Subject: Motor for our excavator's hydraulic pump

Hello,

We make 1/12 scale hydraulic excavators and sell them from a catalogue to hobbyists and technical colleges. We need a brushless DC motor to drive the small gear pump directly, about 1,500 a year.

It runs from the machine's 22.2 V battery through a sensorless three-phase controller with an 80 A limit and sockets for 4 mm bullet plugs. We want about 8,650 rpm at idle, 0.6 N m steady while drawing about 550 W, and 1.9 N m for five seconds when a cylinder reaches its stop. It must run both ways.

The motor is held only by the pump's flat plate: four M4 screws on a 30 mm circle, reaching 8 mm past the plate, round a 20 mm central hole. The pump needs an 8 mm h6 shaft end standing 15 mm out of the mounting face, with a centred cross slot 4 mm wide and 6 mm deep. Its tang is 3.9 mm thick and passes torque only.

Behind the plate is a round bay, 56 mm across and 68 mm deep, vented at its far end and covered in use. The leads leave through a side opening 20 mm wide, which runs from the plate to 15 mm behind it. They must reach 120 mm beyond the motor's body. The whole motor may weigh 500 g.

The bay is dry and its air reaches 35 °C. The pump's own seal keeps the oil back.

The tang wears quickly if the shaft can rattle endways, so we want no free end play. Owners also pull the pump off by hand. A 50 N pull on the shaft must not make moving and fixed parts rub. Our repair bench should be able to take the rotor out for cleaning without destroying anything.

Regards,
Product manager, scale machines

## Design

**1.9 N m in a 56 mm bay**

The pump is driven directly, so the motor's shaft is the output. The hard case is 1.9 N m for five seconds. The steady case is 0.6 N m at about 25 A, since 22.2 V × 25 A = 555 W.

The first choice is where the rotor goes. With an inner rotor, the stator may fill the bay's 56 mm, but its iron and copper leave a rotor of about half that, 28 mm. Torque goes with gap diameter squared times length. An outer rotor of 50 mm has its gap at 41 mm and needs 30 mm of magnet. The inner one would need 30 × (41/28)² = 64 mm, and its coil heads then overrun the 68 mm depth. The outer rotor also presses its magnets into their seats: a 4.4 g magnet at 22 mm radius and 8,650 rpm pushes outward with 79 N. The price is a spinning outside, which the covered bay allows. I make the body 50 mm across and 60 mm long, leaving 3 mm all round.

**Six turns and fourteen poles**

Twelve teeth with fourteen magnets give a winding factor of 0.933. Eight poles would give 0.866 and only 24 cogging steps a turn against 84. At 8,650 rpm the iron sees 8,650/60 × 7 = 1,010 Hz, so the core is 86 sheets of 0.35 mm electrical steel. A tooth 3.2 mm wide carries an estimated 0.16 mWb, which is 1.66 T over 30.1 mm of stack.

Each phase has four coils of six turns. Its voltage is 24 × 0.933 × 0.16 mWb × 7 = 0.025 V per rad/s, or 380 to 400 rpm/V depending on how the controller switches. I rate it at 390 in delta, which gives 8,660 rpm and 0.0245 N m/A. In star, three turns would give 450 rpm/V and four 338, and neither meets the speed.

The wire is 1.1 mm copper in one layer. The innermost turns of neighbouring coils are 0.3 mm apart, so 1.3 mm wire would collide there. A phase is about 2 m long and has 36 milliohms. With the leads that makes 26 milliohms between plugs. At 80 A the coils turn 150 W into heat. Five seconds of that in 50 g of copper is about 40 K from cold, and about 60 K from a winding already at 115 °C. With polyester slot liners, good for about 130 °C, a burst could not start hotter than 75 °C. So the liners and end plates are PEEK, the splices lie in glass sleeves, and the potting is an epoxy for 180 °C. All of these stand 180 °C, the wire's enamel 200 °C, and the splices' solder melts at 217 °C. A burst may then start at 115 °C. Nothing ensures that when cylinders reach their stops one after another, and a winding could burn out. Before release the hottest start must be measured in the covered bay. The controller must also hold the current at 25 A after each burst until the winding is back at 115 °C, and the length of that pause has to come from the same test.

**Carrying the bell from one end**

Only the front face is held, so the front cap grows a bearing tube back through the core. Two 688 bearings sit in its ends, 45 mm between centres, and the magnets' middle lies between them. With both bearings in the front wall the bell would hang some 27 mm behind them, with an air gap of only 0.5 mm to keep. A large ring bearing at the can's mouth would add drag and take room from the leads.

The cap is 6061-T6, turned from bar and milled. A casting would still need both seats, the tube and the threads cut, so at 1,500 a year I see no use for a die. The core is glued on the tube and keyed. At peak the glue carries 1.9 N m / 9.45 mm = 201 N over 1,790 mm², or 0.11 MPa.

The can is S355 steel with a 1.75 mm wall, because it closes the magnetic circuit. Half a tooth's flux over 1.75 × 30 mm is 1.5 T. The rear cap and the ring in the can's mouth are aluminium, so they don't short the poles. Short pointed fingers on both space the magnets, and the can stays a plain turned tube.

The shaft is pressed 0.025 mm tight into the rear cap. That is roughly 110 MPa in a solid hub. I count half for the notches and screw holes: 55 MPa × 0.12 × 120 mm² × 4 mm = 3.2 N m. The aluminium hub outgrows the shaft when warm, which costs about 0.14 N m per 10 K, so at nominal sizes the press alone holds the peak up to some 90 K above room temperature. Two set screws on flats back it up.

The slotted end is the hardest-worked place. The tang pushes each prong with 1.9 N m / 4.6 mm = 413 N, 3 mm above the slot's floor. On a section modulus of 2.3 mm³ that is 540 MPa. Soft stainless 420 would yield, so the shaft is hardened and then ground to 7.995 mm, inside h6.

**No rattle, and a pull that stops early**

A circlip over a 0.3 mm shim holds the shaft at the front bearing. At the back, a wave washer pushes a stepped brass spacer against the other inner ring with 25 N. A stack error of 0.15 mm shifts this to 17 or 33 N, so both bearings stay loaded and nothing is picked to fit. A 50 N pull overcomes the washer, and the hub lands on the spacer's rim after 0.3 mm. The 1 mm running gap between can and front cap is then still 0.7 mm. A gap of 0.5 mm would keep 0.2 mm, and only 0.05 mm with the spacer's stack 0.15 mm short, so that a small error in the can or the skirt could make them rub. The rim also spares the washer, which would go flat at 0.45 mm.

**Air through, leads out**

Eight notches in the rear cap break into its hollow and work as a fan. Air enters at the running gap, passes the coils and leaves toward the bay's vent. The inlet is small: 1 mm × π × 50 mm = 157 mm².

All copper stands still, so no cable crosses the joint. The wires lie on the front coil heads, 9.6 mm or more behind the face where they pass the mounting holes, clear of screws that enter 8 mm. They climb to the splices only between two holes. Three 14 AWG leads leave there in a braid, through a closed window 14 × 5.5 mm in the skirt. The splices are potted in a block 16 mm wide, which cannot be pulled through the window.

Bearings, magnets, key, screws, clip, washer, sleeves and plugs are bought. The laminations, 129,000 a year, come from a progressive die that also locks them into stacks. The end plates are laser-cut from PEEK film.

**Putting it together**

The core is wound, laced, varnished and baked by itself. It then slides on the tube, up to a shoulder, in one straight move, still without leads. These come in through the window, and are soldered and potted. The bell is built separately: can on rear cap, ring, magnets, shaft, set screws, putty for balance. It must be guided over the stator in a fixture, because the magnets pull hard. Shim and circlip close it. For cleaning, the same clip comes off and the bell draws back.

**Check against the brief**

- Volume, 1,500 a year: the processes suit it; not costed.
- Idle speed, 8,650 rpm: 8,660 calculated from an estimated flux; to be tested.
- 0.6 N m at about 550 W: 25 × 0.0245 = 0.61 N m before iron and bearing losses. There is hardly any margin: 0.0125 N m, or 11 W at this speed. It isn't shown until the iron loss at 1,010 Hz is worked out, and the buyer must say whether slightly more than 550 W will do. The steady temperature in air at 35 °C is unknown; to be tested.
- 1.9 N m for five seconds: 80 × 0.0245 = 1.96 N m, also before losses and saturation of the teeth, and only from a winding at 115 °C or less. Not met from a hotter one; to be tested, and the pause between bursts worked out. The 3% to spare proves little, so the torque with saturated teeth must be calculated before release. If it falls short, the teeth must be wider or the buyer must allow a lower idle speed.
- Both directions: met, by swapping two leads.
- Plate, screws and central hole: met. About 4.7 mm of thread holds each screw, and the circlip's lugs turn within 14 mm.
- Shaft end: met, 8 h6, 15 mm out, slot 4 × 6 mm.
- Bay: met, 50 mm across and 60 mm deep.
- Lead opening: met. The braid is about 14 mm wide there and lies within 11 mm of the plate.
- Lead reach, 120 mm: met, at least 135 mm to the plugs.
- Controller: met, three phases without sensors, on 4 mm bullet plugs rated 80 A.
- Mass, 500 g: met by estimate, 450 g with the leads: core 120, can 81, magnets 62, copper 51, front cap 48, all else 88.
- End play: met, none until a pull exceeds the preload, which is at least 17 N.
- 50 N pull: met by calculation, 0.7 mm of gap left at nominal sizes. If the spacer's stack is 0.15 mm short, 0.55 mm is left. The can and the skirt are each held within 0.1 mm, which leaves at least 0.35 mm; to be tested.
- Rotor out for cleaning: met with circlip pliers, once the bench has the guide fixture, which isn't in the model yet.

Some weak spots remain. The keyway narrows the iron under one tooth, which saturates there. The shaft slot's floor has sharp corners in hardened steel, and the 540 MPa leaves out their notch effect. This stays open: the corners need a radius, as large as the buyer's tang allows, then a fatigue sum and a test. The bearings are bonded and need heat to change. A damaged lead means digging out potting. Only shields protect the bearings, and the motor is open to dust.

The model contains nothing that spaces the bursts.

design.py (build123d, millimetres) builds the pieces and their assembly, and ends with product, the parts list, where each made piece names the folder of its shop programs. Its other words: bodies: what moves as one, the first standing still; joins: how the copies of a body hold; joints: a tree, each at 0 in the pose drawn; flexible: thin and springy; cables: drawn only; order: each copy with the way it comes from, and how far; show: about six seconds of the product at work; stands: false if it is held, hung or bolted down; mounted: what a wall, door or bench holds; part_of: the larger machine; in_place: wound, tied or threaded where it sits; yearly: how many are made in a year; spec: the ratings, loads, sizes and flows of such a product; drives: what moves each axis; tools: tool points with their payload.

FILE: design.py
"""Brushless outrunner, 12 teeth and 14 poles, with a slotted shaft for a model hydraulic pump."""
import math

from build123d import *


# Body
BODY_D, BODY_L = 50, 60
CAP_L, RUN_GAP, REAR_L = 11, 1, 8.5
CAN_L = BODY_L - CAP_L - RUN_GAP - REAR_L
EDGE, SEAM = 0.2, 0.1  # broken edges; those where the can meets the rear cap
LEAD_IN, SPIGOT_LEAD = 0.3, 0.5  # chamfers of bores and of spigots
PRESS = 0.08  # the rear cap's spigot in the can, on diameter

# Bearings 688ZZ
BEARING_D, BEARING_W, BEARING_EDGE = 16, 5, 0.2
HOUSING_D = BEARING_D + 0.01  # H7 seats: the outer rings are bonded in, and keep their radial clearance
RACE_D, RIM_D, SHIELD_GAP = 10.4, 14.4, 0.1
SHIELD = [(5.6, 0.15), (6.4, 0.15), (6.7, 0.45), (6.9, 0.2)]  # radius, depth under the face
BALL_PCD, BALL_D, BALL_PLAY = 12, 2, 0.01
CRIMPS, CRIMP_W, CRIMP_ANGLE = 7, 0.3, 48  # slits in a shield's rolled rim

# Front cap
FACE_ROUND = 0.5
MOUNT_PCD, MOUNT_COUNT, MOUNT_ANGLE, MOUNT_SINK = 30, 4, 45, 4.6  # the pump plate's M4 pattern
M4, M4_PITCH = 4, 0.7
FRONT_WALL, SKIRT_BORE = 5, 46
TUBE_END, TUBE_BORE, SHOULDER_D = 50, 12, 21
EXIT_W, EXIT_H, EXIT_DOWN = 14, 5.5, 7
EXIT_FLOOR = 11  # the exit runs in to here, as a trough that keeps the wall 0.75 off the splices
KEY_W, KEY_L, KEY_SUNK, KEY_DOWN = 2, 10, 1.2, 33  # DIN 6885 A 2 x 2 x 10

# Stator core
TEETH, SHEETS, SHEET_T = 12, 86, 0.35  # stacked to height, a sheet more or less
CORE_D, CORE_BORE, CORE_Z = 40.5, 19, 13
TOOTH_W, SLOT_FLOOR, SHOE_AT, SLOT_MOUTH, SLOT_ROUND = 3.2, 11.4, 19.1, 2, 0.4
KEYWAY_W, KEYWAY_TO = 2.2, 10.4
LOCKS, LOCK_AT, LOCK_D, LOCK_H = 6, 11.5, 1.2, 0.2  # half-sheared interlocks in every other tooth's root
LOCK_GRIP, LOCK_HOLE = 0.02, 1.4  # a peg's excess over the next sheet's pit; the end plates' holes for them
GLUE = 0.05  # bond line
PLATE_T, PLATE_D, PLATE_BORE = 0.5, 40.2, 19.4
LINER_T, LINER_LIP, VARNISH = 0.2, 1.8, 0.03
TUBE_D = CORE_BORE - 2 * GLUE
WOUND_Z = CORE_Z - PLATE_T
WOUND_L = SHEETS * SHEET_T + 2 * PLATE_T
WOUND_TOP = WOUND_Z + WOUND_L
SHOULDER_DOWN = BODY_L - WOUND_TOP
TOOTH_PITCH = 360 / TEETH
HALF_PITCH = math.radians(TOOTH_PITCH / 2)

# Winding: three unbroken wires of 24 turns each, in delta; 390 rpm/V, 26 milliohms between plugs
WIRE_D, ENAMEL = 1.1, 0.05  # one solid copper wire, and the room for its class 200 enamel
TURNS, TURN_PITCH, FIRST_TURN = 6, 1.25, 12
FIRST_TEETH = {"A": 1, "B": 5, "C": 9}  # where each phase begins, counted from the tooth on +x
WIRE_BEND, SLEEVE_D = 2, 1.8  # bends outside the coils; glass sleeving
LANES = (12.5, 14.4, 16.3)  # radii at which wires run round on the coil heads
ENDS = {  # the tooth that a phase begins (odd) or finishes on (even): side of its splice, slots that it passes over
    0: (0, ()), 1: (0, ()), 4: (1, (3, 2, 1)), 5: (1, (3, 2, 1)), 8: (-1, (8, 9, 10)), 9: (-1, (9, 10))}
CLIMB_X, CLIMB_FROM = 11.7, (12.2, 7.8)  # where the ends climb to the splices; the outer lane first steps clear of a mounting hole
TIE_W, TIE_T, TIE_WRAP = 1, 0.2, 1  # lacing tape, and its radius round the wires
END_TIES, CROSSOVER_TIES = (2, 3, 9, 10), (6, 7)  # the teeth that are laced
WIRE_OD = WIRE_D + 2 * ENAMEL
COIL_R = TOOTH_W / 2 + VARNISH + LINER_T + WIRE_OD / 2
LAST_TURN = FIRST_TURN + (TURNS - 1) * TURN_PITCH
HEAD_Z = WOUND_TOP + math.hypot(COIL_R, TURN_PITCH / 2)
LOW_Z = HEAD_Z + (WIRE_OD + SLEEVE_D) / 2  # links and crossovers lie on the coil heads
HIGH_Z = LOW_Z + SLEEVE_D  # the ends lie on those, 9.6 or more under the mounting face where they pass its holes

# Rotor
CAN_BORE, AIR_GAP = 46.5, 0.5
POLES, MAGNET_W, MAGNET_L = 14, 8, 30
SEAT_W, SEAT_L, FINGER_H = MAGNET_W + 0.2, MAGNET_L + 0.2, 2
RING_BORE, RING_SUNK, MOUTH_D, FLANGE_L = 42.5, 0.3, 47, 3  # the ring's flange lands on a step in the can's mouth
SPIGOT_D, RING_D, FLANGE_D = CAN_BORE + PRESS, CAN_BORE - 2 * GLUE, MOUTH_D - 2 * GLUE
RING_Z = REAR_L + CAN_L - RING_SUNK
RING_L = RING_Z - CORE_Z - SEAT_L
NOTCHES, NOTCH_W, NOTCH_H = 8, 8, 6.5
NOTCH_END, HUB_D, SPOKE_T, HUB_BORE = 10.5, 23, 4.5, 7.97
HUB_FLOOR, KNOCK_OUT = 1, 5  # the bore's floor stops the shaft, and has a hole for driving it out
RECESS_D, RECESS_H = 14.4, 0.3  # for the wave washer
GRUBS, GRUB_L, GRUB_Z = 2, 6, 4.3
PUTTY_H, PUTTY_T, PUTTY_ARC, PUTTY_ANGLE = 3, 1, 20, 90

# Shaft and its end stops
SHAFT_D, SHAFT_OUT, TIP_CHAMFER = 8, 15, 0.4
TANG_W, TANG_DEPTH = 4, 6  # slot for the pump's flat tang
JOURNAL_D = SHAFT_D - 0.005  # ground to the lower half of h6, so that the inner rings slide
FLAT_AT, FLAT_L = 3.3, 4.5
GROOVE_D, GROOVE_W = 7.6, 0.9  # DIN 471 for an 8 mm shaft
CLIP_T, CLIP_BACK, CLIP_LUG, CLIP_LUG_W, CLIP_GAP, CLIP_EYE, CLIP_BLEND = 0.8, 1.5, 3.2, 2.2, 1.6, 1.2, 1.2
WASHER_D, SHIM_BORE, SHIM_T = 10, 8.2, 0.3
WAVE_D, WAVE_BORE, WAVE_T, WAVE_H = 14, 8.2, 0.15, 0.6  # 1.08 high when free: 25 N on both bearings, 17 to 33 N over 0.15 either way
SPACER_D, SPACER_BORE, SPACER_NOSE = 16, 8.1, 0.4
SHAFT_TOP = BODY_L + SHAFT_OUT
CLIP_Z = BODY_L + SHIM_T
GROOVE_Z = CLIP_Z + CLIP_T - GROOVE_W  # the preload holds the clip on the groove's front flank
WAVE_Z = REAR_L - RECESS_H
SPACER_L = BODY_L - TUBE_END - WAVE_Z - WAVE_H

TANG_ANGLE, CLIP_ANGLE = 83, -48
NOTCH_ANGLE = -60
FLAT_ANGLE = NOTCH_ANGLE - TANG_ANGLE

# Leads
LEAD_D, LEAD_Z = 3.5, BODY_L - EXIT_DOWN
STRANDS_D, STRANDS_DOWN = 1.8, 0.6  # a lead's bared end in its splice
SPLICE_X, SPLICE_L, SPLICE_BORE, SPLICE_PITCH = 14, 7, 3.1, 4.2
ENDS_Z = LEAD_Z + 0.75  # the winding's ends lie on the lead's strands
SHEATH_D, SHEATH_OVER = 4, 1  # glass sleeving over a splice
POT_W, POT_H, POT_ROUND = 16, 5, 2
PLUG_D, PLUG_L, CUP_D, CUP_L, PLUG_SLIT = 4, 11, 4.6, 6, 0.4  # 4 mm bullet
BOOT_D, BOOT_L = 5.4, 14
PLUG_X, PLUG_PITCH = 150, 9
CARRIERS, CARRIER_W, CARRIER_T, WEAVE, BRAID_LEAD = 14, 1.3, 0.26, 0.22, 40  # carriers each way
BRAID_WALL = 0.75
GATHER_FROM, GATHER_L = 4, 20  # along the braid, the leads go from side by side to a bundle
BRAID_DROOP, CUFF_L, CUFF_T = 42, 8, 0.4
BRAID = [  # x, y, z of its middle, width, height
    (22, 0, LEAD_Z, EXIT_W, EXIT_H),
    (25, 0, LEAD_Z, EXIT_W, EXIT_H),
    (31, 1.4, 53.4, 14, 8.5),
    (38, 2.6, 53.8, 12, 9.5),
    (50, 3, 54, 11, 9.5),
    (66, 3, 51, 11, 9.5),
    (82, 3, 42, 11, 9.5),
]
PHASES = [  # insulation, side at the exit, place in the bundle; the plastic is silicone
    ("yellow plastic", -1, (-2.7, -0.8)),
    ("black plastic", 0, (0.8, -2.1)),
    ("#c0281e plastic", 1, (1.9, 1.8)),
]

UP = (Align.CENTER, Align.CENTER, Align.MIN)


def polar(radius, angle, z):
    return Vector(radius * math.cos(math.radians(angle)), radius * math.sin(math.radians(angle)), z)


def corners(sketch, *places):
    """The corners of a half section that lie at these radii and heights."""
    return [v for v in sketch.vertices() if any(math.dist((v.X, v.Y), p) < 1e-6 for p in places)]


# ---------------------------------------------------------------- stator

def make_front_cap():
    """Mounting face, skirt and bearing tube in one; the origin is the middle of the face."""
    rim, seat, skirt, tube, bore, shoulder = (d / 2 for d in (BODY_D, HOUSING_D, SKIRT_BORE, TUBE_D, TUBE_BORE, SHOULDER_D))
    with BuildPart() as cap:
        with BuildSketch(Plane.XZ) as half:
            Polygon((seat, 0), (seat, -BEARING_W), (bore, -BEARING_W), (bore, BEARING_W - TUBE_END), (seat, BEARING_W - TUBE_END),
                    (seat, -TUBE_END), (tube, -TUBE_END), (tube, -SHOULDER_DOWN), (shoulder, -SHOULDER_DOWN), (shoulder, -FRONT_WALL),
                    (skirt, -FRONT_WALL), (skirt, -CAP_L), (rim, -CAP_L), (rim, 0), align=None)
            fillet(corners(half, (rim, 0)), FACE_ROUND)
            chamfer(corners(half, (rim, -CAP_L)), EDGE)
            chamfer(corners(half, (seat, 0), (seat, -TUBE_END)), LEAD_IN)
            chamfer(corners(half, (tube, -TUBE_END)), SPIGOT_LEAD)
        revolve(axis=Axis.Z)
        with PolarLocations(MOUNT_PCD / 2, MOUNT_COUNT, MOUNT_ANGLE):
            CounterSinkHole(M4 / 2, MOUNT_SINK / 2, FRONT_WALL, 90)
        with BuildSketch(Plane.YZ.offset(EXIT_FLOOR)):  # lead exit
            with Locations((0, -EXIT_DOWN)):
                SlotOverall(EXIT_W, EXIT_H)
        extrude(amount=rim, mode=Mode.SUBTRACT)
        with BuildSketch(Plane.YZ.offset(tube - KEY_SUNK)):  # keyway
            with Locations((0, -KEY_DOWN)):
                SlotOverall(KEY_L, KEY_W, rotation=90)
        extrude(amount=KEY_W, mode=Mode.SUBTRACT)
    return cap.part


def make_stator_key():
    with BuildPart() as key:
        with BuildSketch():
            SlotOverall(KEY_L, KEY_W)
        extrude(amount=KEY_W)
        chamfer(key.faces().sort_by(Axis.Z)[0].edges() + key.faces().sort_by(Axis.Z)[-1].edges(), EDGE)
    return key.part


def beside_tooth(along, across):
    """A point given along and across a tooth, in the frame of the slot next to it."""
    return (along * math.cos(HALF_PITCH) + across * math.sin(HALF_PITCH), along * math.sin(HALF_PITCH) - across * math.cos(HALF_PITCH))


def slot_flank(inset=0.0):
    """The corners at the floor and under the shoe on one side of a slot."""
    across = TOOTH_W / 2 + inset
    root = (SLOT_FLOOR + inset - across * math.sin(HALF_PITCH)) / math.cos(HALF_PITCH)
    return [beside_tooth(root, across), beside_tooth(SHOE_AT - inset, across)]


def slot_outline():
    """One winding slot about +x, open past the core's rim: x, y and the radius of each corner."""
    shoe_tip = beside_tooth(SHOE_AT, (SHOE_AT * math.sin(HALF_PITCH) - SLOT_MOUTH / 2) / math.cos(HALF_PITCH))
    side = [(*p, SLOT_ROUND) for p in slot_flank()] + [(*shoe_tip, SLOT_ROUND / 2), (CORE_D / 2 + SLOT_ROUND, SLOT_MOUTH / 2, SLOT_ROUND / 2)]
    return [(x, -y, r) for x, y, r in side] + side[::-1]


def locks():
    return PolarLocations(LOCK_AT, LOCKS, TOOTH_PITCH)


def toothed_disc(diameter, bore):
    """Twelve teeth with the keyway under the one on +x."""
    with BuildSketch() as slot:
        Polygon(*[p[:2] for p in slot_outline()], align=None)
        for x, y, radius in slot_outline():
            fillet(corners(slot, (x, y)), radius)
    with BuildSketch() as disc:
        Circle(diameter / 2)
        Circle(bore / 2, mode=Mode.SUBTRACT)
        Rectangle(KEYWAY_TO, KEYWAY_W, align=(Align.MIN, Align.CENTER), mode=Mode.SUBTRACT)
        with PolarLocations(0, TEETH, TOOTH_PITCH / 2):
            add(slot.sketch, mode=Mode.SUBTRACT)
    return disc.sketch


def make_lamination():
    outline = toothed_disc(CORE_D, CORE_BORE)
    with BuildPart() as sheet:
        extrude(outline, SHEET_T)
        with locks():
            Cylinder(LOCK_D / 2, LOCK_H, align=UP, mode=Mode.SUBTRACT)
        with Locations((0, 0, SHEET_T)), locks():
            Cylinder((LOCK_D + LOCK_GRIP) / 2, LOCK_H, align=UP)
    return sheet.part


def make_end_plate():  # keeps the wire off the stack's edges
    outline = toothed_disc(PLATE_D, PLATE_BORE)
    with BuildPart() as plate:
        extrude(outline, PLATE_T)
        with locks():
            Hole(LOCK_HOLE / 2)
    return plate.part


def liner_line():
    """The middle of the liner's film, from lip to lip."""
    inset = VARNISH + LINER_T / 2
    side = slot_flank(inset) + [beside_tooth(SHOE_AT - inset, TOOTH_W / 2 + LINER_LIP)]
    return [(x, -y) for x, y in side[::-1]] + side


def make_slot_liner():
    with BuildPart() as liner:
        with BuildSketch():
            with BuildLine():
                FilletPolyline(*liner_line(), radius=SLOT_ROUND - LINER_T / 2)
            trace(line_width=LINER_T)
        extrude(amount=WOUND_L)
    return liner.part


def tail(tooth, outer, z=WOUND_TOP):
    """Where the wire comes up out of a tooth's innermost or outermost turn."""
    return Vector(*((LAST_TURN, COIL_R) if outer else (FIRST_TURN, -COIL_R)), z).rotate(Axis.Z, tooth * TOOTH_PITCH)


def over_slot(slot, radius, z):
    """A point over the slot that follows the tooth of that number."""
    return polar(radius, (slot + 0.5) * TOOTH_PITCH, z)


def bent(*points):
    with BuildLine() as run:
        FilletPolyline(*points, radius=WIRE_BEND)
    return run.wire()


def turns(tooth):
    """Six turns in one layer; each bend at the front steps one pitch outward."""
    with BuildLine() as coil:
        for turn in range(TURNS):
            x = FIRST_TURN + turn * TURN_PITCH
            Line((x, -COIL_R, WOUND_TOP), (x, -COIL_R, WOUND_Z))
            ThreePointArc((x, -COIL_R, WOUND_Z), (x, 0, WOUND_Z - COIL_R), (x, COIL_R, WOUND_Z))
            Line((x, COIL_R, WOUND_Z), (x, COIL_R, WOUND_TOP))
            if turn < TURNS - 1:
                TangentArc((x, COIL_R, WOUND_TOP), (x + TURN_PITCH, -COIL_R, WOUND_TOP), tangent=(0, 0, 1))
    return coil.wire().rotate(Axis.Z, tooth * TOOTH_PITCH)


def link(tooth, outer):
    """From a tooth to its neighbour, like tail to like, which gives the two opposite senses."""
    return bent(tail(tooth, outer), tail(tooth, outer, LOW_Z), tail(tooth + 1, outer, LOW_Z), tail(tooth + 1, outer))


def crossover(tooth):
    """On to a phase's other pair; it spirals outward, so that the three lie side by side and never cross."""
    radii = (LANES[1], LANES[1], (LANES[1] + LANES[2]) / 2, LANES[2], LANES[2])
    way = [over_slot(tooth + k, radius, LOW_Z) for k, radius in enumerate(radii)]
    far = tooth + len(radii)
    return bent(tail(tooth, False), tail(tooth, False, LOW_Z), *way, tail(far, True, LOW_Z), tail(far, True))


def phase_end(tooth):
    """From a phase's first or last turn into its splice; it lies low until it is past the mounting holes."""
    (side, slots), outer = ENDS[tooth], tooth % 2 == 0
    y = side * SPLICE_PITCH + (side or -1) * (WIRE_OD if outer else -WIRE_OD) / 2
    way = [tail(tooth, outer, HIGH_Z), *[over_slot(slot, LANES[outer], HIGH_Z) for slot in slots]]
    if outer:
        way.append(Vector(CLIMB_FROM[0], side * CLIMB_FROM[1], HIGH_Z) if side else Vector(CLIMB_X, y, HIGH_Z))
    return bent(tail(tooth, outer), *way, Vector(CLIMB_X, y, ENDS_Z), Vector(SPLICE_X + SPLICE_L, y, ENDS_Z))


def phase_wire(first):
    """One wire from splice to splice: out along its first tooth, in along the next, across, then in and out along the opposite pair."""
    far = first + TEETH // 2
    runs = [phase_end(first), turns(first), link(first, True), turns(first + 1), crossover(first + 1),
            turns(far), link(far, False), turns(far + 1), phase_end((far + 1) % TEETH)]
    return Wire([edge for run in runs for edge in run.edges()])


def along(path, diameter, bore=0):
    """A round wire or sleeve that follows the path."""
    with BuildPart() as strand:
        with BuildSketch(Plane(path @ 0, z_dir=path % 0)):
            Circle(diameter / 2)
            if bore:
                Circle(bore / 2, mode=Mode.SUBTRACT)
        sweep(path=path)
    return strand.part


def make_coil_a():
    return along(phase_wire(FIRST_TEETH["A"]), WIRE_D)


def make_coil_b():
    return along(phase_wire(FIRST_TEETH["B"]), WIRE_D)


def make_coil_c():
    return along(phase_wire(FIRST_TEETH["C"]), WIRE_D)


def sleeved_ends():
    """What lies down of each end, from its first bend to its climb; tooth 1's stands under its splice, and only climbs."""
    return [Wire(lying) for tooth in ENDS if (lying := phase_end(tooth).order_edges()[2:-3])]


def make_sleeving():  # on the crossovers and ends, so that no two phases touch by their enamel alone
    crossovers = [Wire(crossover(first + 1).order_edges()[2:-2]) for first in FIRST_TEETH.values()]
    return Compound([along(run, SLEEVE_D, WIRE_OD) for run in crossovers + sleeved_ends()])


def lacing(*top):
    """A turn of tape through the coil head on +x and over the wires that lie on it; top: radius and height of the uppermost."""
    inner, outer = LANES[0] * math.cos(HALF_PITCH), LAST_TURN - TURN_PITCH / 2
    under = HEAD_Z - WIRE_OD / 2 - ENAMEL + TIE_WRAP
    with BuildPart() as tie:
        with BuildSketch(Plane.XZ):
            core = Polygon((inner, under), (outer, under), (outer, LOW_Z), *top, align=None, mode=Mode.PRIVATE)
            offset(core, TIE_WRAP + TIE_T, mode=Mode.ADD)
            offset(core, TIE_WRAP, mode=Mode.SUBTRACT)
        extrude(amount=TIE_W / 2, both=True)
    return tie.part


def make_end_tie():
    return lacing(*[(lane * math.cos(HALF_PITCH), HIGH_Z) for lane in (LANES[1], LANES[0])])


def make_crossover_tie():
    return lacing((LANES[0] * math.cos(HALF_PITCH), LOW_Z))


def make_bearing_outer():
    """Outer ring with its two pressed shields, and the row of balls as a plain ring."""
    rim = BEARING_D / 2
    face = [(RACE_D / 2 + SHIELD_GAP, 2 * SHIELD[0][1]), *SHIELD, (RIM_D / 2, SHIELD[-1][1]), (RIM_D / 2, 0), (rim, 0)]
    with BuildPart() as ring:
        with BuildSketch(Plane.XZ) as half:
            Polygon(*face, *[(r, BEARING_W - z) for r, z in face[::-1]], align=None)
            chamfer(corners(half, (rim, 0), (rim, BEARING_W)), BEARING_EDGE)
            with Locations((BALL_PCD / 2, BEARING_W / 2)):
                Circle(BALL_D / 2)
        revolve(axis=Axis.Z)
        (trough, depth), (_, crest) = SHIELD[-2:]
        with Locations((0, 0, (depth + crest) / 2), (0, 0, BEARING_W - (depth + crest) / 2)), PolarLocations(trough, CRIMPS, CRIMP_ANGLE):
            Box(RIM_D / 2 - trough - SHIELD_GAP / 2, CRIMP_W, depth, align=(Align.MIN, Align.CENTER, Align.CENTER), mode=Mode.SUBTRACT)
    return ring.part


def make_sleeve(outside, bore, length):
    with BuildPart() as sleeve:
        Cylinder(outside / 2, length, align=UP)
        Hole(bore / 2)
    return sleeve.part


def make_bearing_inner():
    with BuildPart() as ring:
        Cylinder(RACE_D / 2, BEARING_W, align=UP)
        Hole(SHAFT_D / 2)
        with Locations((0, 0, BEARING_W / 2)):  # raceway
            Torus(BALL_PCD / 2, BALL_D / 2 + BALL_PLAY, mode=Mode.SUBTRACT)
    return ring.part


# ---------------------------------------------------------------- rotor

def make_can():
    rim, bore, mouth, step = BODY_D / 2, CAN_BORE / 2, MOUTH_D / 2, CAN_L - RING_SUNK - FLANGE_L
    with BuildPart() as can:
        with BuildSketch(Plane.XZ) as half:
            Polygon((bore, 0), (rim, 0), (rim, CAN_L), (mouth, CAN_L), (mouth, step), (bore, step), align=None)
            chamfer(corners(half, (rim, 0)), SEAM)
            chamfer(corners(half, (rim, CAN_L)), EDGE)
            chamfer(corners(half, (bore, 0), (mouth, CAN_L)), LEAD_IN)
        revolve(axis=Axis.Z)
    return can.part


def seat_flank(reach):
    """One side of a magnet's seat: a lead-in, begun so far inside the bore, then straight out past the can's wall."""
    mouth = math.sqrt(RING_BORE ** 2 - SEAT_W ** 2) / 2 + LEAD_IN
    return [(mouth - reach, SEAT_W / 2 + reach), (mouth, SEAT_W / 2), (BODY_D / 2, SEAT_W / 2)]


def magnet_seats(floor):
    """Fourteen seats across a spigot's end, which leave a pointed finger between each two magnets."""
    flank = seat_flank(2 * LEAD_IN)
    with BuildSketch(Plane.XY.offset(floor)) as seats:
        with PolarLocations(0, POLES):
            Polygon(*[(x, -y) for x, y in flank], *flank[::-1], align=None)
    return seats.sketch


def make_rear_cap():
    """Hub, eight spokes and the can's spigot; the notches break into its hollow and fan the coils."""
    rim, spigot, ring, hub, bore = (d / 2 for d in (BODY_D, SPIGOT_D, RING_BORE, HUB_D, HUB_BORE))
    top, recess = CORE_Z + FINGER_H, RECESS_D / 2
    seats = magnet_seats(CORE_Z)
    with BuildPart() as cap:
        with BuildSketch(Plane.XZ) as half:
            Polygon((KNOCK_OUT / 2, 0), (rim, 0), (rim, REAR_L), (spigot, REAR_L), (spigot, top), (ring, top), (ring, SPOKE_T),
                    (hub, SPOKE_T), (hub, REAR_L), (recess, REAR_L), (recess, WAVE_Z), (bore, WAVE_Z), (bore, HUB_FLOOR), (KNOCK_OUT / 2, HUB_FLOOR), align=None)
            chamfer(corners(half, (rim, 0)), EDGE)
            chamfer(corners(half, (rim, REAR_L)), SEAM)
            chamfer(corners(half, (KNOCK_OUT / 2, 0), (bore, WAVE_Z)), LEAD_IN)
            chamfer(corners(half, (spigot, top)), SPIGOT_LEAD)
        revolve(axis=Axis.Z)
        with BuildSketch():  # notches
            with PolarLocations(rim, NOTCHES):
                SlotOverall(2 * (rim - NOTCH_END), NOTCH_W)
        extrude(amount=NOTCH_H, mode=Mode.SUBTRACT)
        extrude(seats, FINGER_H, mode=Mode.SUBTRACT)
        with Locations((0, 0, GRUB_Z)):  # set screws, reached through two notches
            Cylinder(M4 / 2, HUB_D, rotation=(0, 90, 0), mode=Mode.SUBTRACT)
    return cap.part


def make_magnet_ring():  # closes the can's mouth and spaces the magnets there
    flange, spigot, ring, top = FLANGE_D / 2, RING_D / 2, RING_BORE / 2, RING_L + FINGER_H
    seats = magnet_seats(RING_L)
    with BuildPart() as retainer:
        with BuildSketch(Plane.XZ) as half:
            Polygon((ring, 0), (flange, 0), (flange, FLANGE_L), (spigot, FLANGE_L), (spigot, top), (ring, top), align=None)
            chamfer(corners(half, (ring, 0)), LEAD_IN)
            chamfer(corners(half, (spigot, top)), SPIGOT_LEAD)
        revolve(axis=Axis.Z)
        extrude(seats, FINGER_H, mode=Mode.SUBTRACT)
    return retainer.part


def make_magnet():  # arc segment, magnetised through its thickness
    with BuildPart() as magnet:
        with BuildSketch():
            Circle(CAN_BORE / 2 - GLUE)
            Circle(CORE_D / 2 + AIR_GAP, mode=Mode.SUBTRACT)
            Rectangle(CAN_BORE, MAGNET_W, align=(Align.MIN, Align.CENTER), mode=Mode.INTERSECT)
        extrude(amount=MAGNET_L)
    return magnet.part


def make_shaft():
    """The tang's slot runs along x; the two flats line up with the rear cap's set screws."""
    rim, floor = JOURNAL_D / 2, GROOVE_D / 2
    with BuildPart() as shaft:
        with BuildSketch(Plane.XZ) as half:
            Polygon((0, HUB_FLOOR), (rim, HUB_FLOOR), (rim, GROOVE_Z), (floor, GROOVE_Z), (floor, GROOVE_Z + GROOVE_W), (rim, GROOVE_Z + GROOVE_W),
                    (rim, SHAFT_TOP), (0, SHAFT_TOP), align=None)
            chamfer(corners(half, (rim, HUB_FLOOR), (rim, SHAFT_TOP)), TIP_CHAMFER)
        revolve(axis=Axis.Z)
        with Locations((0, 0, SHAFT_TOP - TANG_DEPTH)):
            Box(2 * SHAFT_D, TANG_W, TANG_DEPTH, align=UP, mode=Mode.SUBTRACT)
        with Locations((0, 0, GRUB_Z)), PolarLocations(FLAT_AT, GRUBS, FLAT_ANGLE):
            Box(rim, SHAFT_D, FLAT_L, align=(Align.MIN, Align.CENTER, Align.CENTER), mode=Mode.SUBTRACT)
    return shaft.part


def make_set_screw():  # ISO 4026 M4 x 6
    with BuildPart() as screw:
        Cylinder(M4 / 2, GRUB_L, align=(Align.CENTER, Align.CENTER, Align.MAX))
        chamfer(screw.edges().sort_by(Axis.Z)[0], 0.12 * M4)
        with BuildSketch():
            RegularPolygon(M4 / 4, 6, major_radius=False)
        extrude(amount=-0.6 * M4, mode=Mode.SUBTRACT)
    return screw.part


def make_wave_washer():  # at its working height
    def waved(radius):
        rise = (WAVE_H - WAVE_T) / 2
        return Edge.make_spline([polar(radius, angle, rise + rise * math.cos(math.radians(3 * angle))) for angle in range(0, 360, 10)], periodic=True)

    with BuildPart() as washer:
        extrude(Face.make_surface_from_curves(waved(WAVE_BORE / 2), waved(WAVE_D / 2)), amount=WAVE_T, dir=(0, 0, 1))
    return washer.part


def make_spacer():  # takes the wave washer's push to the inner ring alone; its rim stops a pull on the shaft before the running gap closes
    with BuildPart() as spacer:
        Cylinder(SPACER_D / 2, SPACER_L - SPACER_NOSE, align=UP)
        Cylinder(WASHER_D / 2, SPACER_L, align=UP)
        Hole(SPACER_BORE / 2)
    return spacer.part


def make_shim():
    return make_sleeve(WASHER_D, SHIM_BORE, SHIM_T)


def make_circlip():
    """DIN 471, as sprung into its groove, with its gap on +x."""
    inner, across = GROOVE_D / 2, (CLIP_GAP + CLIP_LUG_W) / 2
    with BuildPart() as clip:
        with BuildSketch() as flat:
            with Locations((-0.2 * CLIP_BACK, 0)):
                Circle(inner + 0.8 * CLIP_BACK)  # the ring thins toward its lugs
            with Locations((0.6 * inner, -across), (0.6 * inner, across)):
                Rectangle(inner + CLIP_LUG, CLIP_LUG_W, align=(Align.MIN, Align.CENTER))
            Circle(inner + CLIP_LUG, mode=Mode.INTERSECT)
            Circle(inner, mode=Mode.SUBTRACT)
            Rectangle(inner + 2 * CLIP_LUG, CLIP_GAP, align=(Align.MIN, Align.CENTER), mode=Mode.SUBTRACT)
            fillet([v for v in flat.vertices() if v.X > 0 and abs(v.Y) > across], CLIP_BLEND)
            fillet([v for v in flat.vertices() if v.X > 0 and abs(v.Y) < CLIP_GAP / 2 + GLUE], EDGE)
            out = math.sqrt((inner + CLIP_LUG - CLIP_EYE) ** 2 - across ** 2)
            with Locations((out, -across), (out, across)):
                Circle(CLIP_EYE / 2, mode=Mode.SUBTRACT)
        extrude(amount=CLIP_T)
    return clip.part


def make_putty():  # a dab inside the rear cap's spigot
    with BuildPart() as putty:
        with BuildSketch(Plane.XZ):
            with Locations((RING_BORE / 2, 0)):
                Rectangle(PUTTY_T, PUTTY_H, align=(Align.MAX, Align.MIN))
        revolve(axis=Axis.Z, revolution_arc=PUTTY_ARC)
    return putty.part


# ---------------------------------------------------------------- leads

BRAID_PATH = Edge.make_spline([row[:3] for row in BRAID], [Vector(1, 0, 0), Vector(1, 0, 0).rotate(Axis.Y, BRAID_DROOP)], scale=False)


def braid_section(run):
    """Plane, width and height of the braid, so far along it."""
    share = run / BRAID_PATH.length
    middle, way = BRAID_PATH @ share, BRAID_PATH % share
    a, b = next((pair for pair in zip(BRAID, BRAID[1:]) if middle.X <= pair[1][0]), BRAID[-2:])
    blend = (1 - math.cos(math.pi * (middle.X - a[0]) / (b[0] - a[0]))) / 2
    return Plane(middle, x_dir=Vector(0, 0, 1).cross(way), z_dir=way), a[3] + (b[3] - a[3]) * blend, a[4] + (b[4] - a[4]) * blend


def round_oval(width, height, share, lift):
    """The point so far round an oval, lifted off it."""
    straight, radius = width - height, height / 2
    side, run = divmod(share % 1 * 2, 1)
    run *= straight + math.pi * radius
    turn = max(run - straight, 0) / radius
    point = Vector(min(run, straight) - straight / 2 + (radius + lift) * math.sin(turn), -(radius + lift) * math.cos(turn))
    return -point if side else point


def carrier_rails(sections, start, hand):
    """The four long edges of one carrier, which passes over two of the other hand and under two."""
    rails = [[], [], [], []]
    for k, (plane, width, height) in enumerate(sections):
        share = (start + hand * k / 2) / CARRIERS
        lift = hand * WEAVE * (1 if (2 * start + hand * k) % 4 < 2 else -1)
        half = CARRIER_W / 2 / (2 * (width - height) + math.pi * height)
        spots = [(share - half, lift), (share, lift - CARRIER_T / 2), (share + half, lift), (share, lift + CARRIER_T / 2)]
        for rail, spot in zip(rails, spots):
            rail.append(plane.from_local_coords(round_oval(width - BRAID_WALL, height - BRAID_WALL, *spot)))
    return [Edge.make_spline(rail, parameters=list(range(len(rail)))) for rail in rails]


def make_braid():
    """Flat carriers, half of them right-handed and half left-handed."""
    step = BRAID_LEAD / CARRIERS / 2  # from one crossing to the next
    sections = [braid_section(k * step) for k in range(int(BRAID_PATH.length / step) + 1)]
    carriers = []
    for hand in (1, -1):
        for start in range(CARRIERS):
            rails = carrier_rails(sections, start, hand)
            sides = [Face.make_surface_from_curves(a, b) for a, b in zip(rails, rails[1:] + rails[:1])]
            ends = [Face(Wire.make_polygon([rail @ end for rail in rails])) for end in (0, 1)]
            carriers.append(Solid(Shell(sides + ends)))
    return Compound(carriers)


def make_cuff():  # heat-shrink over the braid's cut end
    # It has the braid's oval
    with BuildPart() as cuff:
        with BuildSketch():
            SlotOverall(BRAID[-1][3] + 2 * CUFF_T, BRAID[-1][4] + 2 * CUFF_T)
            SlotOverall(*BRAID[-1][3:], mode=Mode.SUBTRACT)
        extrude(amount=CUFF_L / 2, both=True)
    return cuff.part


def make_splice():  # a lead's strands and two phase ends lap over its whole length, and are soldered in it
    return make_sleeve(LEAD_D, SPLICE_BORE, SPLICE_L)


def make_splice_sleeve():
    return make_sleeve(SHEATH_D, LEAD_D, SPLICE_L + 2 * SHEATH_OVER)


def make_potting():  # anchors the splices and the wires' bends in the front wall's trough, and is too wide to pass the exit
    wires = [along(phase_end(tooth), WIRE_OD) for tooth in ENDS] + [along(run, SLEEVE_D + GLUE) for run in sleeved_ends()]
    with BuildPart() as potting:
        with BuildSketch(Plane.YZ.offset(EXIT_FLOOR)) as section:
            with Locations((0, BODY_L - FRONT_WALL)):
                Rectangle(POT_W, POT_H, align=(Align.CENTER, Align.MAX))
            fillet(section.vertices().group_by(Axis.Y)[0], POT_ROUND)
            with Locations((0, LEAD_Z)):
                SlotOverall(EXIT_W, EXIT_H)
        extrude(amount=BRAID[0][0] - EXIT_FLOOR)
        Cylinder(SKIRT_BORE / 2, BODY_L, align=UP, mode=Mode.INTERSECT)
        with BuildSketch(Plane.YZ.offset(SPLICE_X - SHEATH_OVER)):
            with Locations((0, LEAD_Z)), GridLocations(SPLICE_PITCH, 0, len(PHASES), 1):
                Circle((SHEATH_D + GLUE) / 2)
        extrude(amount=BODY_D, mode=Mode.SUBTRACT)
        for wire in wires:
            add(wire, mode=Mode.SUBTRACT)
    return potting.part


def make_plug():  # solder cup and slit pin
    with BuildPart() as plug:
        Cylinder(CUP_D / 2, CUP_L, align=UP)
        Cylinder(PLUG_D / 2, CUP_L + PLUG_L, align=UP)
        fillet(plug.edges().sort_by(Axis.Z)[-1], PLUG_D / 3)
        Cylinder(LEAD_D / 2, CUP_L - 1, align=UP, mode=Mode.SUBTRACT)
        with Locations((0, 0, CUP_L + PLUG_L / 4)), PolarLocations(0, 2, 0, 180):
            Box(PLUG_D + 1, PLUG_SLIT, PLUG_L, align=UP, mode=Mode.SUBTRACT)
    return plug.part


def make_plug_sleeve():
    with BuildPart() as boot:
        Cylinder(BOOT_D / 2, CUP_L, align=UP)
        Cone((LEAD_D + BOOT_D - CUP_D) / 2, BOOT_D / 2, BOOT_L - CUP_L, align=(Align.CENTER, Align.CENTER, Align.MAX))
        Cylinder(CUP_D / 2, CUP_L, align=UP, mode=Mode.SUBTRACT)
        Hole(LEAD_D / 2)
    return boot.part


def plug_at(side):
    return Vector(PLUG_X, BRAID[-1][1] + side * PLUG_PITCH, BOOT_D / 2)


def cable(diameter, finish, points, radius):
    """A wire from point to point, bent to the radius at each corner."""
    ways = [(b - a).normalized() for a, b in zip(points, points[1:])]
    through = [(points[0], ways[0])]
    for corner, before, after in zip(points[1:], ways, ways[1:]):
        setback = max(radius * math.tan(math.radians(before.get_angle(after)) / 2), diameter / 4)
        bend = Edge.make_tangent_arc(corner - before * setback, before, corner + after * setback)
        through += [(bend @ share, bend % share) for share in ((0, 0.5, 1) if setback > diameter else (0, 1))]
    through.append((points[-1], ways[-1]))
    return {"d": diameter, "finish": finish, "through": [["stator", list(point), list(way)] for point, way in through]}


def strands(side):
    """A lead's bared end, through the whole splice."""
    return cable(STRANDS_D, "tin", [Vector(x, side * SPLICE_PITCH, LEAD_Z - STRANDS_DOWN) for x in (SPLICE_X, SPLICE_X + SPLICE_L)], 0)


def lead(finish, side, place):
    """From its splice through the exit and the braid to its plug."""
    flat = side * SPLICE_PITCH
    points = [Vector(SPLICE_X + SPLICE_L, flat, LEAD_Z)]
    for run in range(GATHER_FROM, round(BRAID_PATH.length), GATHER_L // 2):
        gathered = min((run - GATHER_FROM) / GATHER_L, 1)
        points.append(braid_section(run)[0].from_local_coords((flat + (place[0] - flat) * gathered ** 2, place[1] * gathered)))
    end = plug_at(side)
    out = braid_section(BRAID_PATH.length)[0].from_local_coords((*place, CUFF_L))
    points += [out, end - Vector(2.5 * BOOT_L, 0, 0), end + Vector(CUP_L - 1, 0, 0)]
    return cable(LEAD_D, finish, points, 6 * LEAD_D)

if __name__ == "__main__":
    lamination, end_plate, liner, magnet = make_lamination(), make_end_plate(), make_slot_liner(), make_magnet()
    end_tie, crossover_tie = make_end_tie(), make_crossover_tie()
    outer, inner, screw = make_bearing_outer(), make_bearing_inner(), make_set_screw()
    splice, splice_sleeve, plug, plug_sleeve = make_splice(), make_splice_sleeve(), make_plug(), make_plug_sleeve()
    bearing_seats = [Location((0, 0, z)) for z in (BODY_L - BEARING_W, BODY_L - TUBE_END)]
    rotor, along_x, sides = Rot(0, 0, NOTCH_ANGLE), Rot(0, 90, 0), [side for _, side, _ in PHASES]
    assembly = Compound(children=[
        Location((0, 0, BODY_L)) * make_front_cap(),  # Front cap-1
        Location((TUBE_D / 2 - KEY_SUNK, 0, BODY_L - KEY_DOWN)) * along_x * make_stator_key(),  # Stator key-1
        *[Location((0, 0, CORE_Z + k * SHEET_T)) * lamination for k in range(SHEETS)],  # Lamination
        *[Location((0, 0, z)) * end_plate for z in (WOUND_Z, WOUND_Z + WOUND_L - PLATE_T)],  # End plate
        *[Location((0, 0, WOUND_Z), (k + 0.5) * TOOTH_PITCH) * liner for k in range(TEETH)],  # Slot liner
        Location((0, 0, 0)) * make_coil_a(),  # Coil A-1
        Location((0, 0, 0)) * make_coil_b(),  # Coil B-1
        Location((0, 0, 0)) * make_coil_c(),  # Coil C-1
        Location((0, 0, 0)) * make_sleeving(),  # Sleeving-1
        *[Rot(0, 0, tooth * TOOTH_PITCH) * end_tie for tooth in END_TIES],  # End tie
        *[Rot(0, 0, tooth * TOOTH_PITCH) * crossover_tie for tooth in CROSSOVER_TIES],  # Crossover tie
        *[seat * outer for seat in bearing_seats],  # Bearing outer ring
        *[seat * inner for seat in bearing_seats],  # Bearing inner ring
        *[Location((SPLICE_X, side * SPLICE_PITCH, LEAD_Z)) * along_x * splice for side in sides],  # Splice
        *[Location((SPLICE_X - SHEATH_OVER, side * SPLICE_PITCH, LEAD_Z)) * along_x * splice_sleeve for side in sides],  # Splice sleeve
        Location((0, 0, 0)) * make_potting(),  # Potting-1
        Location((0, 0, 0)) * make_braid(),  # Braided sleeve-1
        Location(braid_section(BRAID_PATH.length)[0]) * make_cuff(),  # Cuff-1
        *[Location(plug_at(side)) * along_x * plug for side in sides],  # Bullet plug
        *[Location(plug_at(side)) * along_x * plug_sleeve for side in sides],  # Plug sleeve
        rotor * make_rear_cap(),  # Rear cap-1
        Location((0, 0, REAR_L)) * make_can(),  # Can-1
        *[rotor * Location((0, 0, CORE_Z), k * 360 / POLES) * magnet for k in range(0, POLES, 2)],  # North magnet
        *[rotor * Location((0, 0, CORE_Z), k * 360 / POLES) * magnet for k in range(1, POLES, 2)],  # South magnet
        rotor * Location((0, 0, RING_Z), (180, 0, 0)) * make_magnet_ring(),  # Magnet ring-1
        Rot(0, 0, TANG_ANGLE) * make_shaft(),  # Shaft-1
        *[rotor * Rot(0, 0, k * 360 / GRUBS) * Location((FLAT_AT + GRUB_L, 0, GRUB_Z)) * along_x * screw for k in range(GRUBS)],  # Set screw
        Location((0, 0, REAR_L), PUTTY_ANGLE) * make_putty(),  # Balancing putty-1
        Location((0, 0, WAVE_Z)) * make_wave_washer(),  # Wave washer-1
        Location((0, 0, WAVE_Z + WAVE_H)) * make_spacer(),  # Spacer-1
        Location((0, 0, BODY_L)) * make_shim(),  # Shim-1
        Location((0, 0, CLIP_Z), CLIP_ANGLE) * make_circlip(),  # Circlip-1
    ])


def copies(name, count):
    return [f"{name}-{k + 1}" for k in range(count)]


def coil_on(tooth):
    return next(f"Coil {phase}-1" for phase, first in FIRST_TEETH.items() if (tooth - first) % (TEETH // 2) < 2)


def set_outward(magnet, pole):
    """A magnet is lowered down the open bore, and then set straight out between its four fingers, so that its glue isn't wiped off."""
    return {"put": [magnet], "path": [list(polar(-SET_OUT, NOTCH_ANGLE + pole * 360 / POLES, 0)), [0, 0, CAN_L]]}


def put(names, way, travel):
    return {"put": [names] if isinstance(names, str) else names, "from": list(way), "travel": travel}


FRONT, BACK, OUT = (0, 0, 1), (0, 0, -1), (1, 0, 0)
STACK = copies("Lamination", SHEETS)
COILS = [f"Coil {phase}-1" for phase in FIRST_TEETH]
TIES = dict(zip(copies("End tie", len(END_TIES)) + copies("Crossover tie", len(CROSSOVER_TIES)), END_TIES + CROSSOVER_TIES))
MAGNETS = [magnet for pair in zip(copies("North magnet", POLES // 2), copies("South magnet", POLES // 2)) for magnet in pair]
SET_OUT = 4  # a magnet's last move, from the open bore onto the can's wall
RPM_PER_VOLT, VOLTS = 390, 22.2
RATED_NM, PEAK_NM = 0.6, 1.9  # at 25 A, and at 80 A for five seconds

product = {
    "name": "Brushless outrunner motor for a model hydraulic pump",
    "yearly": 1500,
    "pieces": {
        "Front cap": {"folder": "front_cap", "material": "aluminium 6061-T6", "finish": "black anodised"},
        "Rear cap": {"folder": "rear_cap", "material": "aluminium 6061-T6", "finish": "black anodised"},
        "Magnet ring": {"folder": "magnet_ring", "material": "aluminium 6061-T6", "finish": "aluminium"},
        "Can": {"folder": "can", "material": "structural steel S355", "finish": "black paint"},
        "Shaft": {"folder": "shaft", "material": "stainless steel 420", "finish": "stainless steel"},
        "Lamination": {"folder": "lamination", "material": "electrical steel M270-35A", "finish": "steel"},
        "End plate": {"folder": "end_plate", "material": "PEEK", "finish": "#c8b592 plastic"},
        "Slot liner": {"folder": "slot_liner", "material": "PEEK", "finish": "#c8b592 plastic", "flexible": True},
        **{f"Coil {phase}": {"folder": f"coil_{phase.lower()}", "material": "copper", "finish": "copper", "flexible": True} for phase in FIRST_TEETH},
        "Spacer": {"folder": "spacer", "material": "brass C360", "finish": "brass"},
        "Shim": {"folder": "shim", "material": "stainless steel 304", "finish": "stainless steel"},
        "North magnet": {"bought": "arc magnet N38SH 30 x 8 x 2.5, north inside", "material": "neodymium", "finish": "nickel", "grams": 4.4},
        "South magnet": {"bought": "arc magnet N38SH 30 x 8 x 2.5, south inside", "material": "neodymium", "finish": "nickel", "grams": 4.4},
        "Bearing outer ring": {"bought": "BEARING 688"},
        "Bearing inner ring": {"bought": "BEARING 688"},
        "Stator key": {"bought": "parallel key DIN6885 A 2 x 2 x 10, steel C45", "material": "steel C45", "finish": "bright steel", "grams": 0.3},
        "Set screw": {"bought": "ISO4026 M4x6"},
        "Circlip": {"bought": "shaft circlip DIN 471 8 x 0.8, groove 7.6 x 0.9", "material": "spring steel", "finish": "blackened spring steel", "grams": 0.235, "flexible": True},
        "Wave washer": {"bought": "wave spring washer 8 x 14 x 0.15, for 8 mm shaft, 25 N", "material": "spring steel", "finish": "bright steel", "grams": 0.119, "flexible": True},
        "Sleeving": {"bought": "braided glass-fibre cloth sleeving 1.2 x 0.3, class H, in eight lengths", "material": "glass-fibre cloth", "finish": "white fabric", "grams": 0.4, "flexible": True},
        "End tie": {"bought": "aramid lacing cord, flat, 1 x 0.2", "material": "aramid cord", "finish": "white fabric", "grams": 0.01, "flexible": True},
        "Crossover tie": {"bought": "aramid lacing cord, flat, 1 x 0.2", "material": "aramid cord", "finish": "white fabric", "grams": 0.01, "flexible": True},
        "Balancing putty": {"bought": "two-part epoxy resin balancing putty", "material": "epoxy resin", "finish": "blue plastic", "grams": 0.05},
        "Splice": {"bought": "solder splice terminal, tinned copper tube 3.5 x 3.1, cut 7 long", "material": "copper", "finish": "tin", "grams": 0.13},
        "Splice sleeve": {"bought": "braided glass-fibre cloth sleeving 3.5 x 0.25, class H, 9 long", "material": "glass-fibre cloth", "finish": "white fabric", "grams": 0.04},
        "Potting": {"bought": "two-part epoxy resin potting, non-sag, 180 C", "material": "epoxy resin", "finish": "black plastic", "grams": 0.7},
        "Braided sleeve": {"bought": "expandable braided sleeve 10 mm", "material": "PET", "finish": "black plastic", "grams": 0.6, "flexible": True},
        "Cuff": {"bought": "heat-shrink tube 13 mm, adhesive-lined, 8 long", "material": "polyolefin", "finish": "black rubber", "grams": 0.15, "flexible": True},
        "Bullet plug": {"bought": "bullet plug 4 mm, gold-plated, 80 A", "material": "brass", "finish": "gold", "grams": 1.4},
        "Plug sleeve": {"bought": "heat-shrink tube 6 mm, 14 long", "material": "polyolefin", "finish": "black rubber", "grams": 0.12},
    },
    "bodies": {
        "stator": ["Front cap-1"],
        "rotor": ["Rear cap-1", "Can-1", "Magnet ring-1", "Shaft-1", "Wave washer-1", "Spacer-1", "Shim-1", "Circlip-1", "Balancing putty-1",
                  *MAGNETS, *copies("Set screw", GRUBS), *copies("Bearing inner ring", 2)],
    },
    "joins": [
        *[[a, b, "press"] for a, b in zip(STACK, STACK[1:])],  # peg in pit
        ["End plate-1", STACK[0], "glue"],
        ["End plate-2", STACK[-1], "glue"],
        *[[sheet, "Front cap-1", "glue"] for sheet in STACK],  # retaining adhesive
        ["Stator key-1", "Front cap-1", "glue"],
        *[[liner, "End plate-1", "glue"] for liner in copies("Slot liner", TEETH)],  # dipping varnish
        *[[coil_on(tooth), liner, "glue"] for tooth, liner in enumerate(copies("Slot liner", TEETH))],
        *[["Sleeving-1", coil, "glue"] for coil in COILS],
        *[[tie, coil_on(tooth), "tie"] for tie, tooth in TIES.items()],
        *[[coil_on(tooth), f"Splice-{side + 2}", "solder"] for tooth, (side, _) in ENDS.items()],  # tin-silver-copper, which melts at 217 C
        *[[ring, "Front cap-1", "glue"] for ring in copies("Bearing outer ring", 2)],  # retaining adhesive
        *[[a, b, "press"] for a, b in zip(copies("Splice sleeve", 3), copies("Splice", 3))],  # the braid grips, and the potting shuts it in
        *[[a, b, "press"] for a, b in zip(copies("Plug sleeve", 3), copies("Bullet plug", 3))],  # shrunk on by heat
        *[[held, "Potting-1", "glue"] for held in ["Front cap-1", *COILS, "Sleeving-1"]],
        ["Braided sleeve-1", "Front cap-1", "glue"],  # silicone adhesive, which fills the exit through the mesh and grips the leads' jackets
        ["Cuff-1", "Braided sleeve-1", "glue"],
        ["Can-1", "Rear cap-1", "press"],  # and retaining adhesive
        ["Magnet ring-1", "Can-1", "glue"],
        ["Shaft-1", "Rear cap-1", "press"],
        *[[screw, "Rear cap-1", "glue"] for screw in copies("Set screw", GRUBS)],  # medium threadlocker
        *[[magnet, "Can-1", "glue"] for magnet in MAGNETS],
        ["Balancing putty-1", "Rear cap-1", "glue"],
        ["Circlip-1", "Shaft-1", "snap"],
    ],
    "joints": [{"name": "spin", "type": "hinge", "on": "stator", "moves": "rotor", "at": [0, 0, BODY_L - BEARING_W / 2], "axis": [0, 0, 1]}],
    "drives": [{"joint": "spin", "by": ["Coil A-1", "North magnet-1"], "rated": RATED_NM, "peak": PEAK_NM, "speed": RPM_PER_VOLT * VOLTS * 6, "brake": False}],
    "tools": [{"on": "Shaft-1", "at": [0, 0, SHAFT_TOP - TANG_DEPTH / 2], "payload_kg": 0}],  # the pump's tang takes torque only
    # One rail: 22.2 V from the model's six-cell battery, 25 A steady and 80 A peak, through its fuse, disconnect and
    # sensorless controller, which also stops the motor. Three 14 AWG leads bring the phases from the bullet plugs to the
    # splices, the corners of the delta. Teeth count from +x: phase A is on 1, 2, 7, 8, phase B on 5, 6, 11, 0 and phase C
    # on 9, 10, 3, 4. Black feeds A and B, red B and C, yellow C and A. There is no brake, sensor or board.
    "cables": [*[lead(*phase) for phase in PHASES], *[strands(side) for _, side, _ in PHASES]],
    "order": [
        {"group": "stack", "steps": [  # the die presses each sheet onto the last as it blanks it
            {"put": [STACK[0]]},
            *[put(sheet, FRONT, 2) for sheet in STACK[1:]],
        ]},
        {"group": "core", "steps": [
            {"put": ["@stack"]},
            put("End plate-1", BACK, 2),
            put("End plate-2", FRONT, 2),
            put(copies("Slot liner", TEETH), FRONT, 33),
            *[{"put": [coil], "in_place": "wound"} for coil in COILS],  # turn by turn through the slots' mouths
            {"put": ["Sleeving-1"], "in_place": "threaded"},  # each length goes on as the winding gets there
            *[{"put": [tie], "in_place": "tied"} for tie in TIES],  # then the ends are stripped and tinned, and the core is dipped and baked
        ]},
        {"group": "bell", "steps": [
            {"put": ["Rear cap-1"]},
            put("Can-1", FRONT, 15),
            put("Magnet ring-1", FRONT, 15),  # on a mandrel whose key lies in one seat of the ring and one of the cap
            *[set_outward(magnet, pole) for pole, magnet in enumerate(MAGNETS)],
            put("Shaft-1", FRONT, 50),  # down to the hub's floor; the punch's blade in the slot and the nest's key in a notch line up the flats
            *[put(screw, polar(1, NOTCH_ANGLE + k * 360 / GRUBS, 0), 25) for k, screw in enumerate(copies("Set screw", GRUBS))],
            {"put": ["Balancing putty-1"], "in_place": "poured"},  # pressed on soft, and cured there
            put("Wave washer-1", FRONT, 75),
            put("Spacer-1", FRONT, 75),
        ]},
        {"put": ["Front cap-1"]},
        put(["Bearing outer ring-1", "Bearing inner ring-1"], FRONT, 15),
        put(["Bearing outer ring-2", "Bearing inner ring-2"], BACK, 15),
        put("Stator key-1", OUT, 20),
        put("@core", BACK, 50),  # without leads; its six stiff ends stop inside the skirt, and point at the exit
        *[put(splice, OUT, 15) for splice in copies("Splice", 3)],  # each on its lead, in through the exit and over two ends; soldered from behind the skirt
        *[put(sleeve, OUT, 15) for sleeve in copies("Splice sleeve", 3)],  # down the leads
        {"put": ["Potting-1"], "in_place": "poured"},  # face down, into the trough, through the gap between core and skirt
        put("Braided sleeve-1", OUT, 15),
        put("Cuff-1", BRAID_PATH % 1, 15),
        *[put(part, OUT, 30) for part in copies("Plug sleeve", 3) + copies("Bullet plug", 3)],  # each sleeve is shrunk once its plug is soldered
        put("@bell", BACK, 67),
        put("Shim-1", FRONT, 20),
        put("Circlip-1", FRONT, 20),
    ],
    "show": [
        {"move": {"spin": 180}, "seconds": 1.5},
        {"move": {"spin": 1440}, "seconds": 3.5, "steady": True},
        {"move": {"spin": 1620}, "seconds": 1},
    ],
    "stands": False,
    "mounted": ["Front cap-1"],
    "part_of": "model hydraulic pump",
    "spec": {
        "size": [None, BODY_D, SHAFT_TOP],
        "grams": 430,
        "volts": VOLTS,
        "watts": 550,
        "flows": [{"of": "air", "bar": 0, "in": list(polar(BODY_D / 2 - 1, -90, REAR_L + CAN_L + RUN_GAP / 2)),
                   "out": list(polar(BODY_D / 2 - 1, NOTCH_ANGLE, NOTCH_H / 2))}],  # cooling air, in at the running gap and out at the notches
        "mates": [["Front cap-1", f"PCD {MOUNT_PCD}"], ["Front cap-1", "M4"]],
        "loads": [{"joint": "spin", "newton_metres": PEAK_NM}],
    },
}
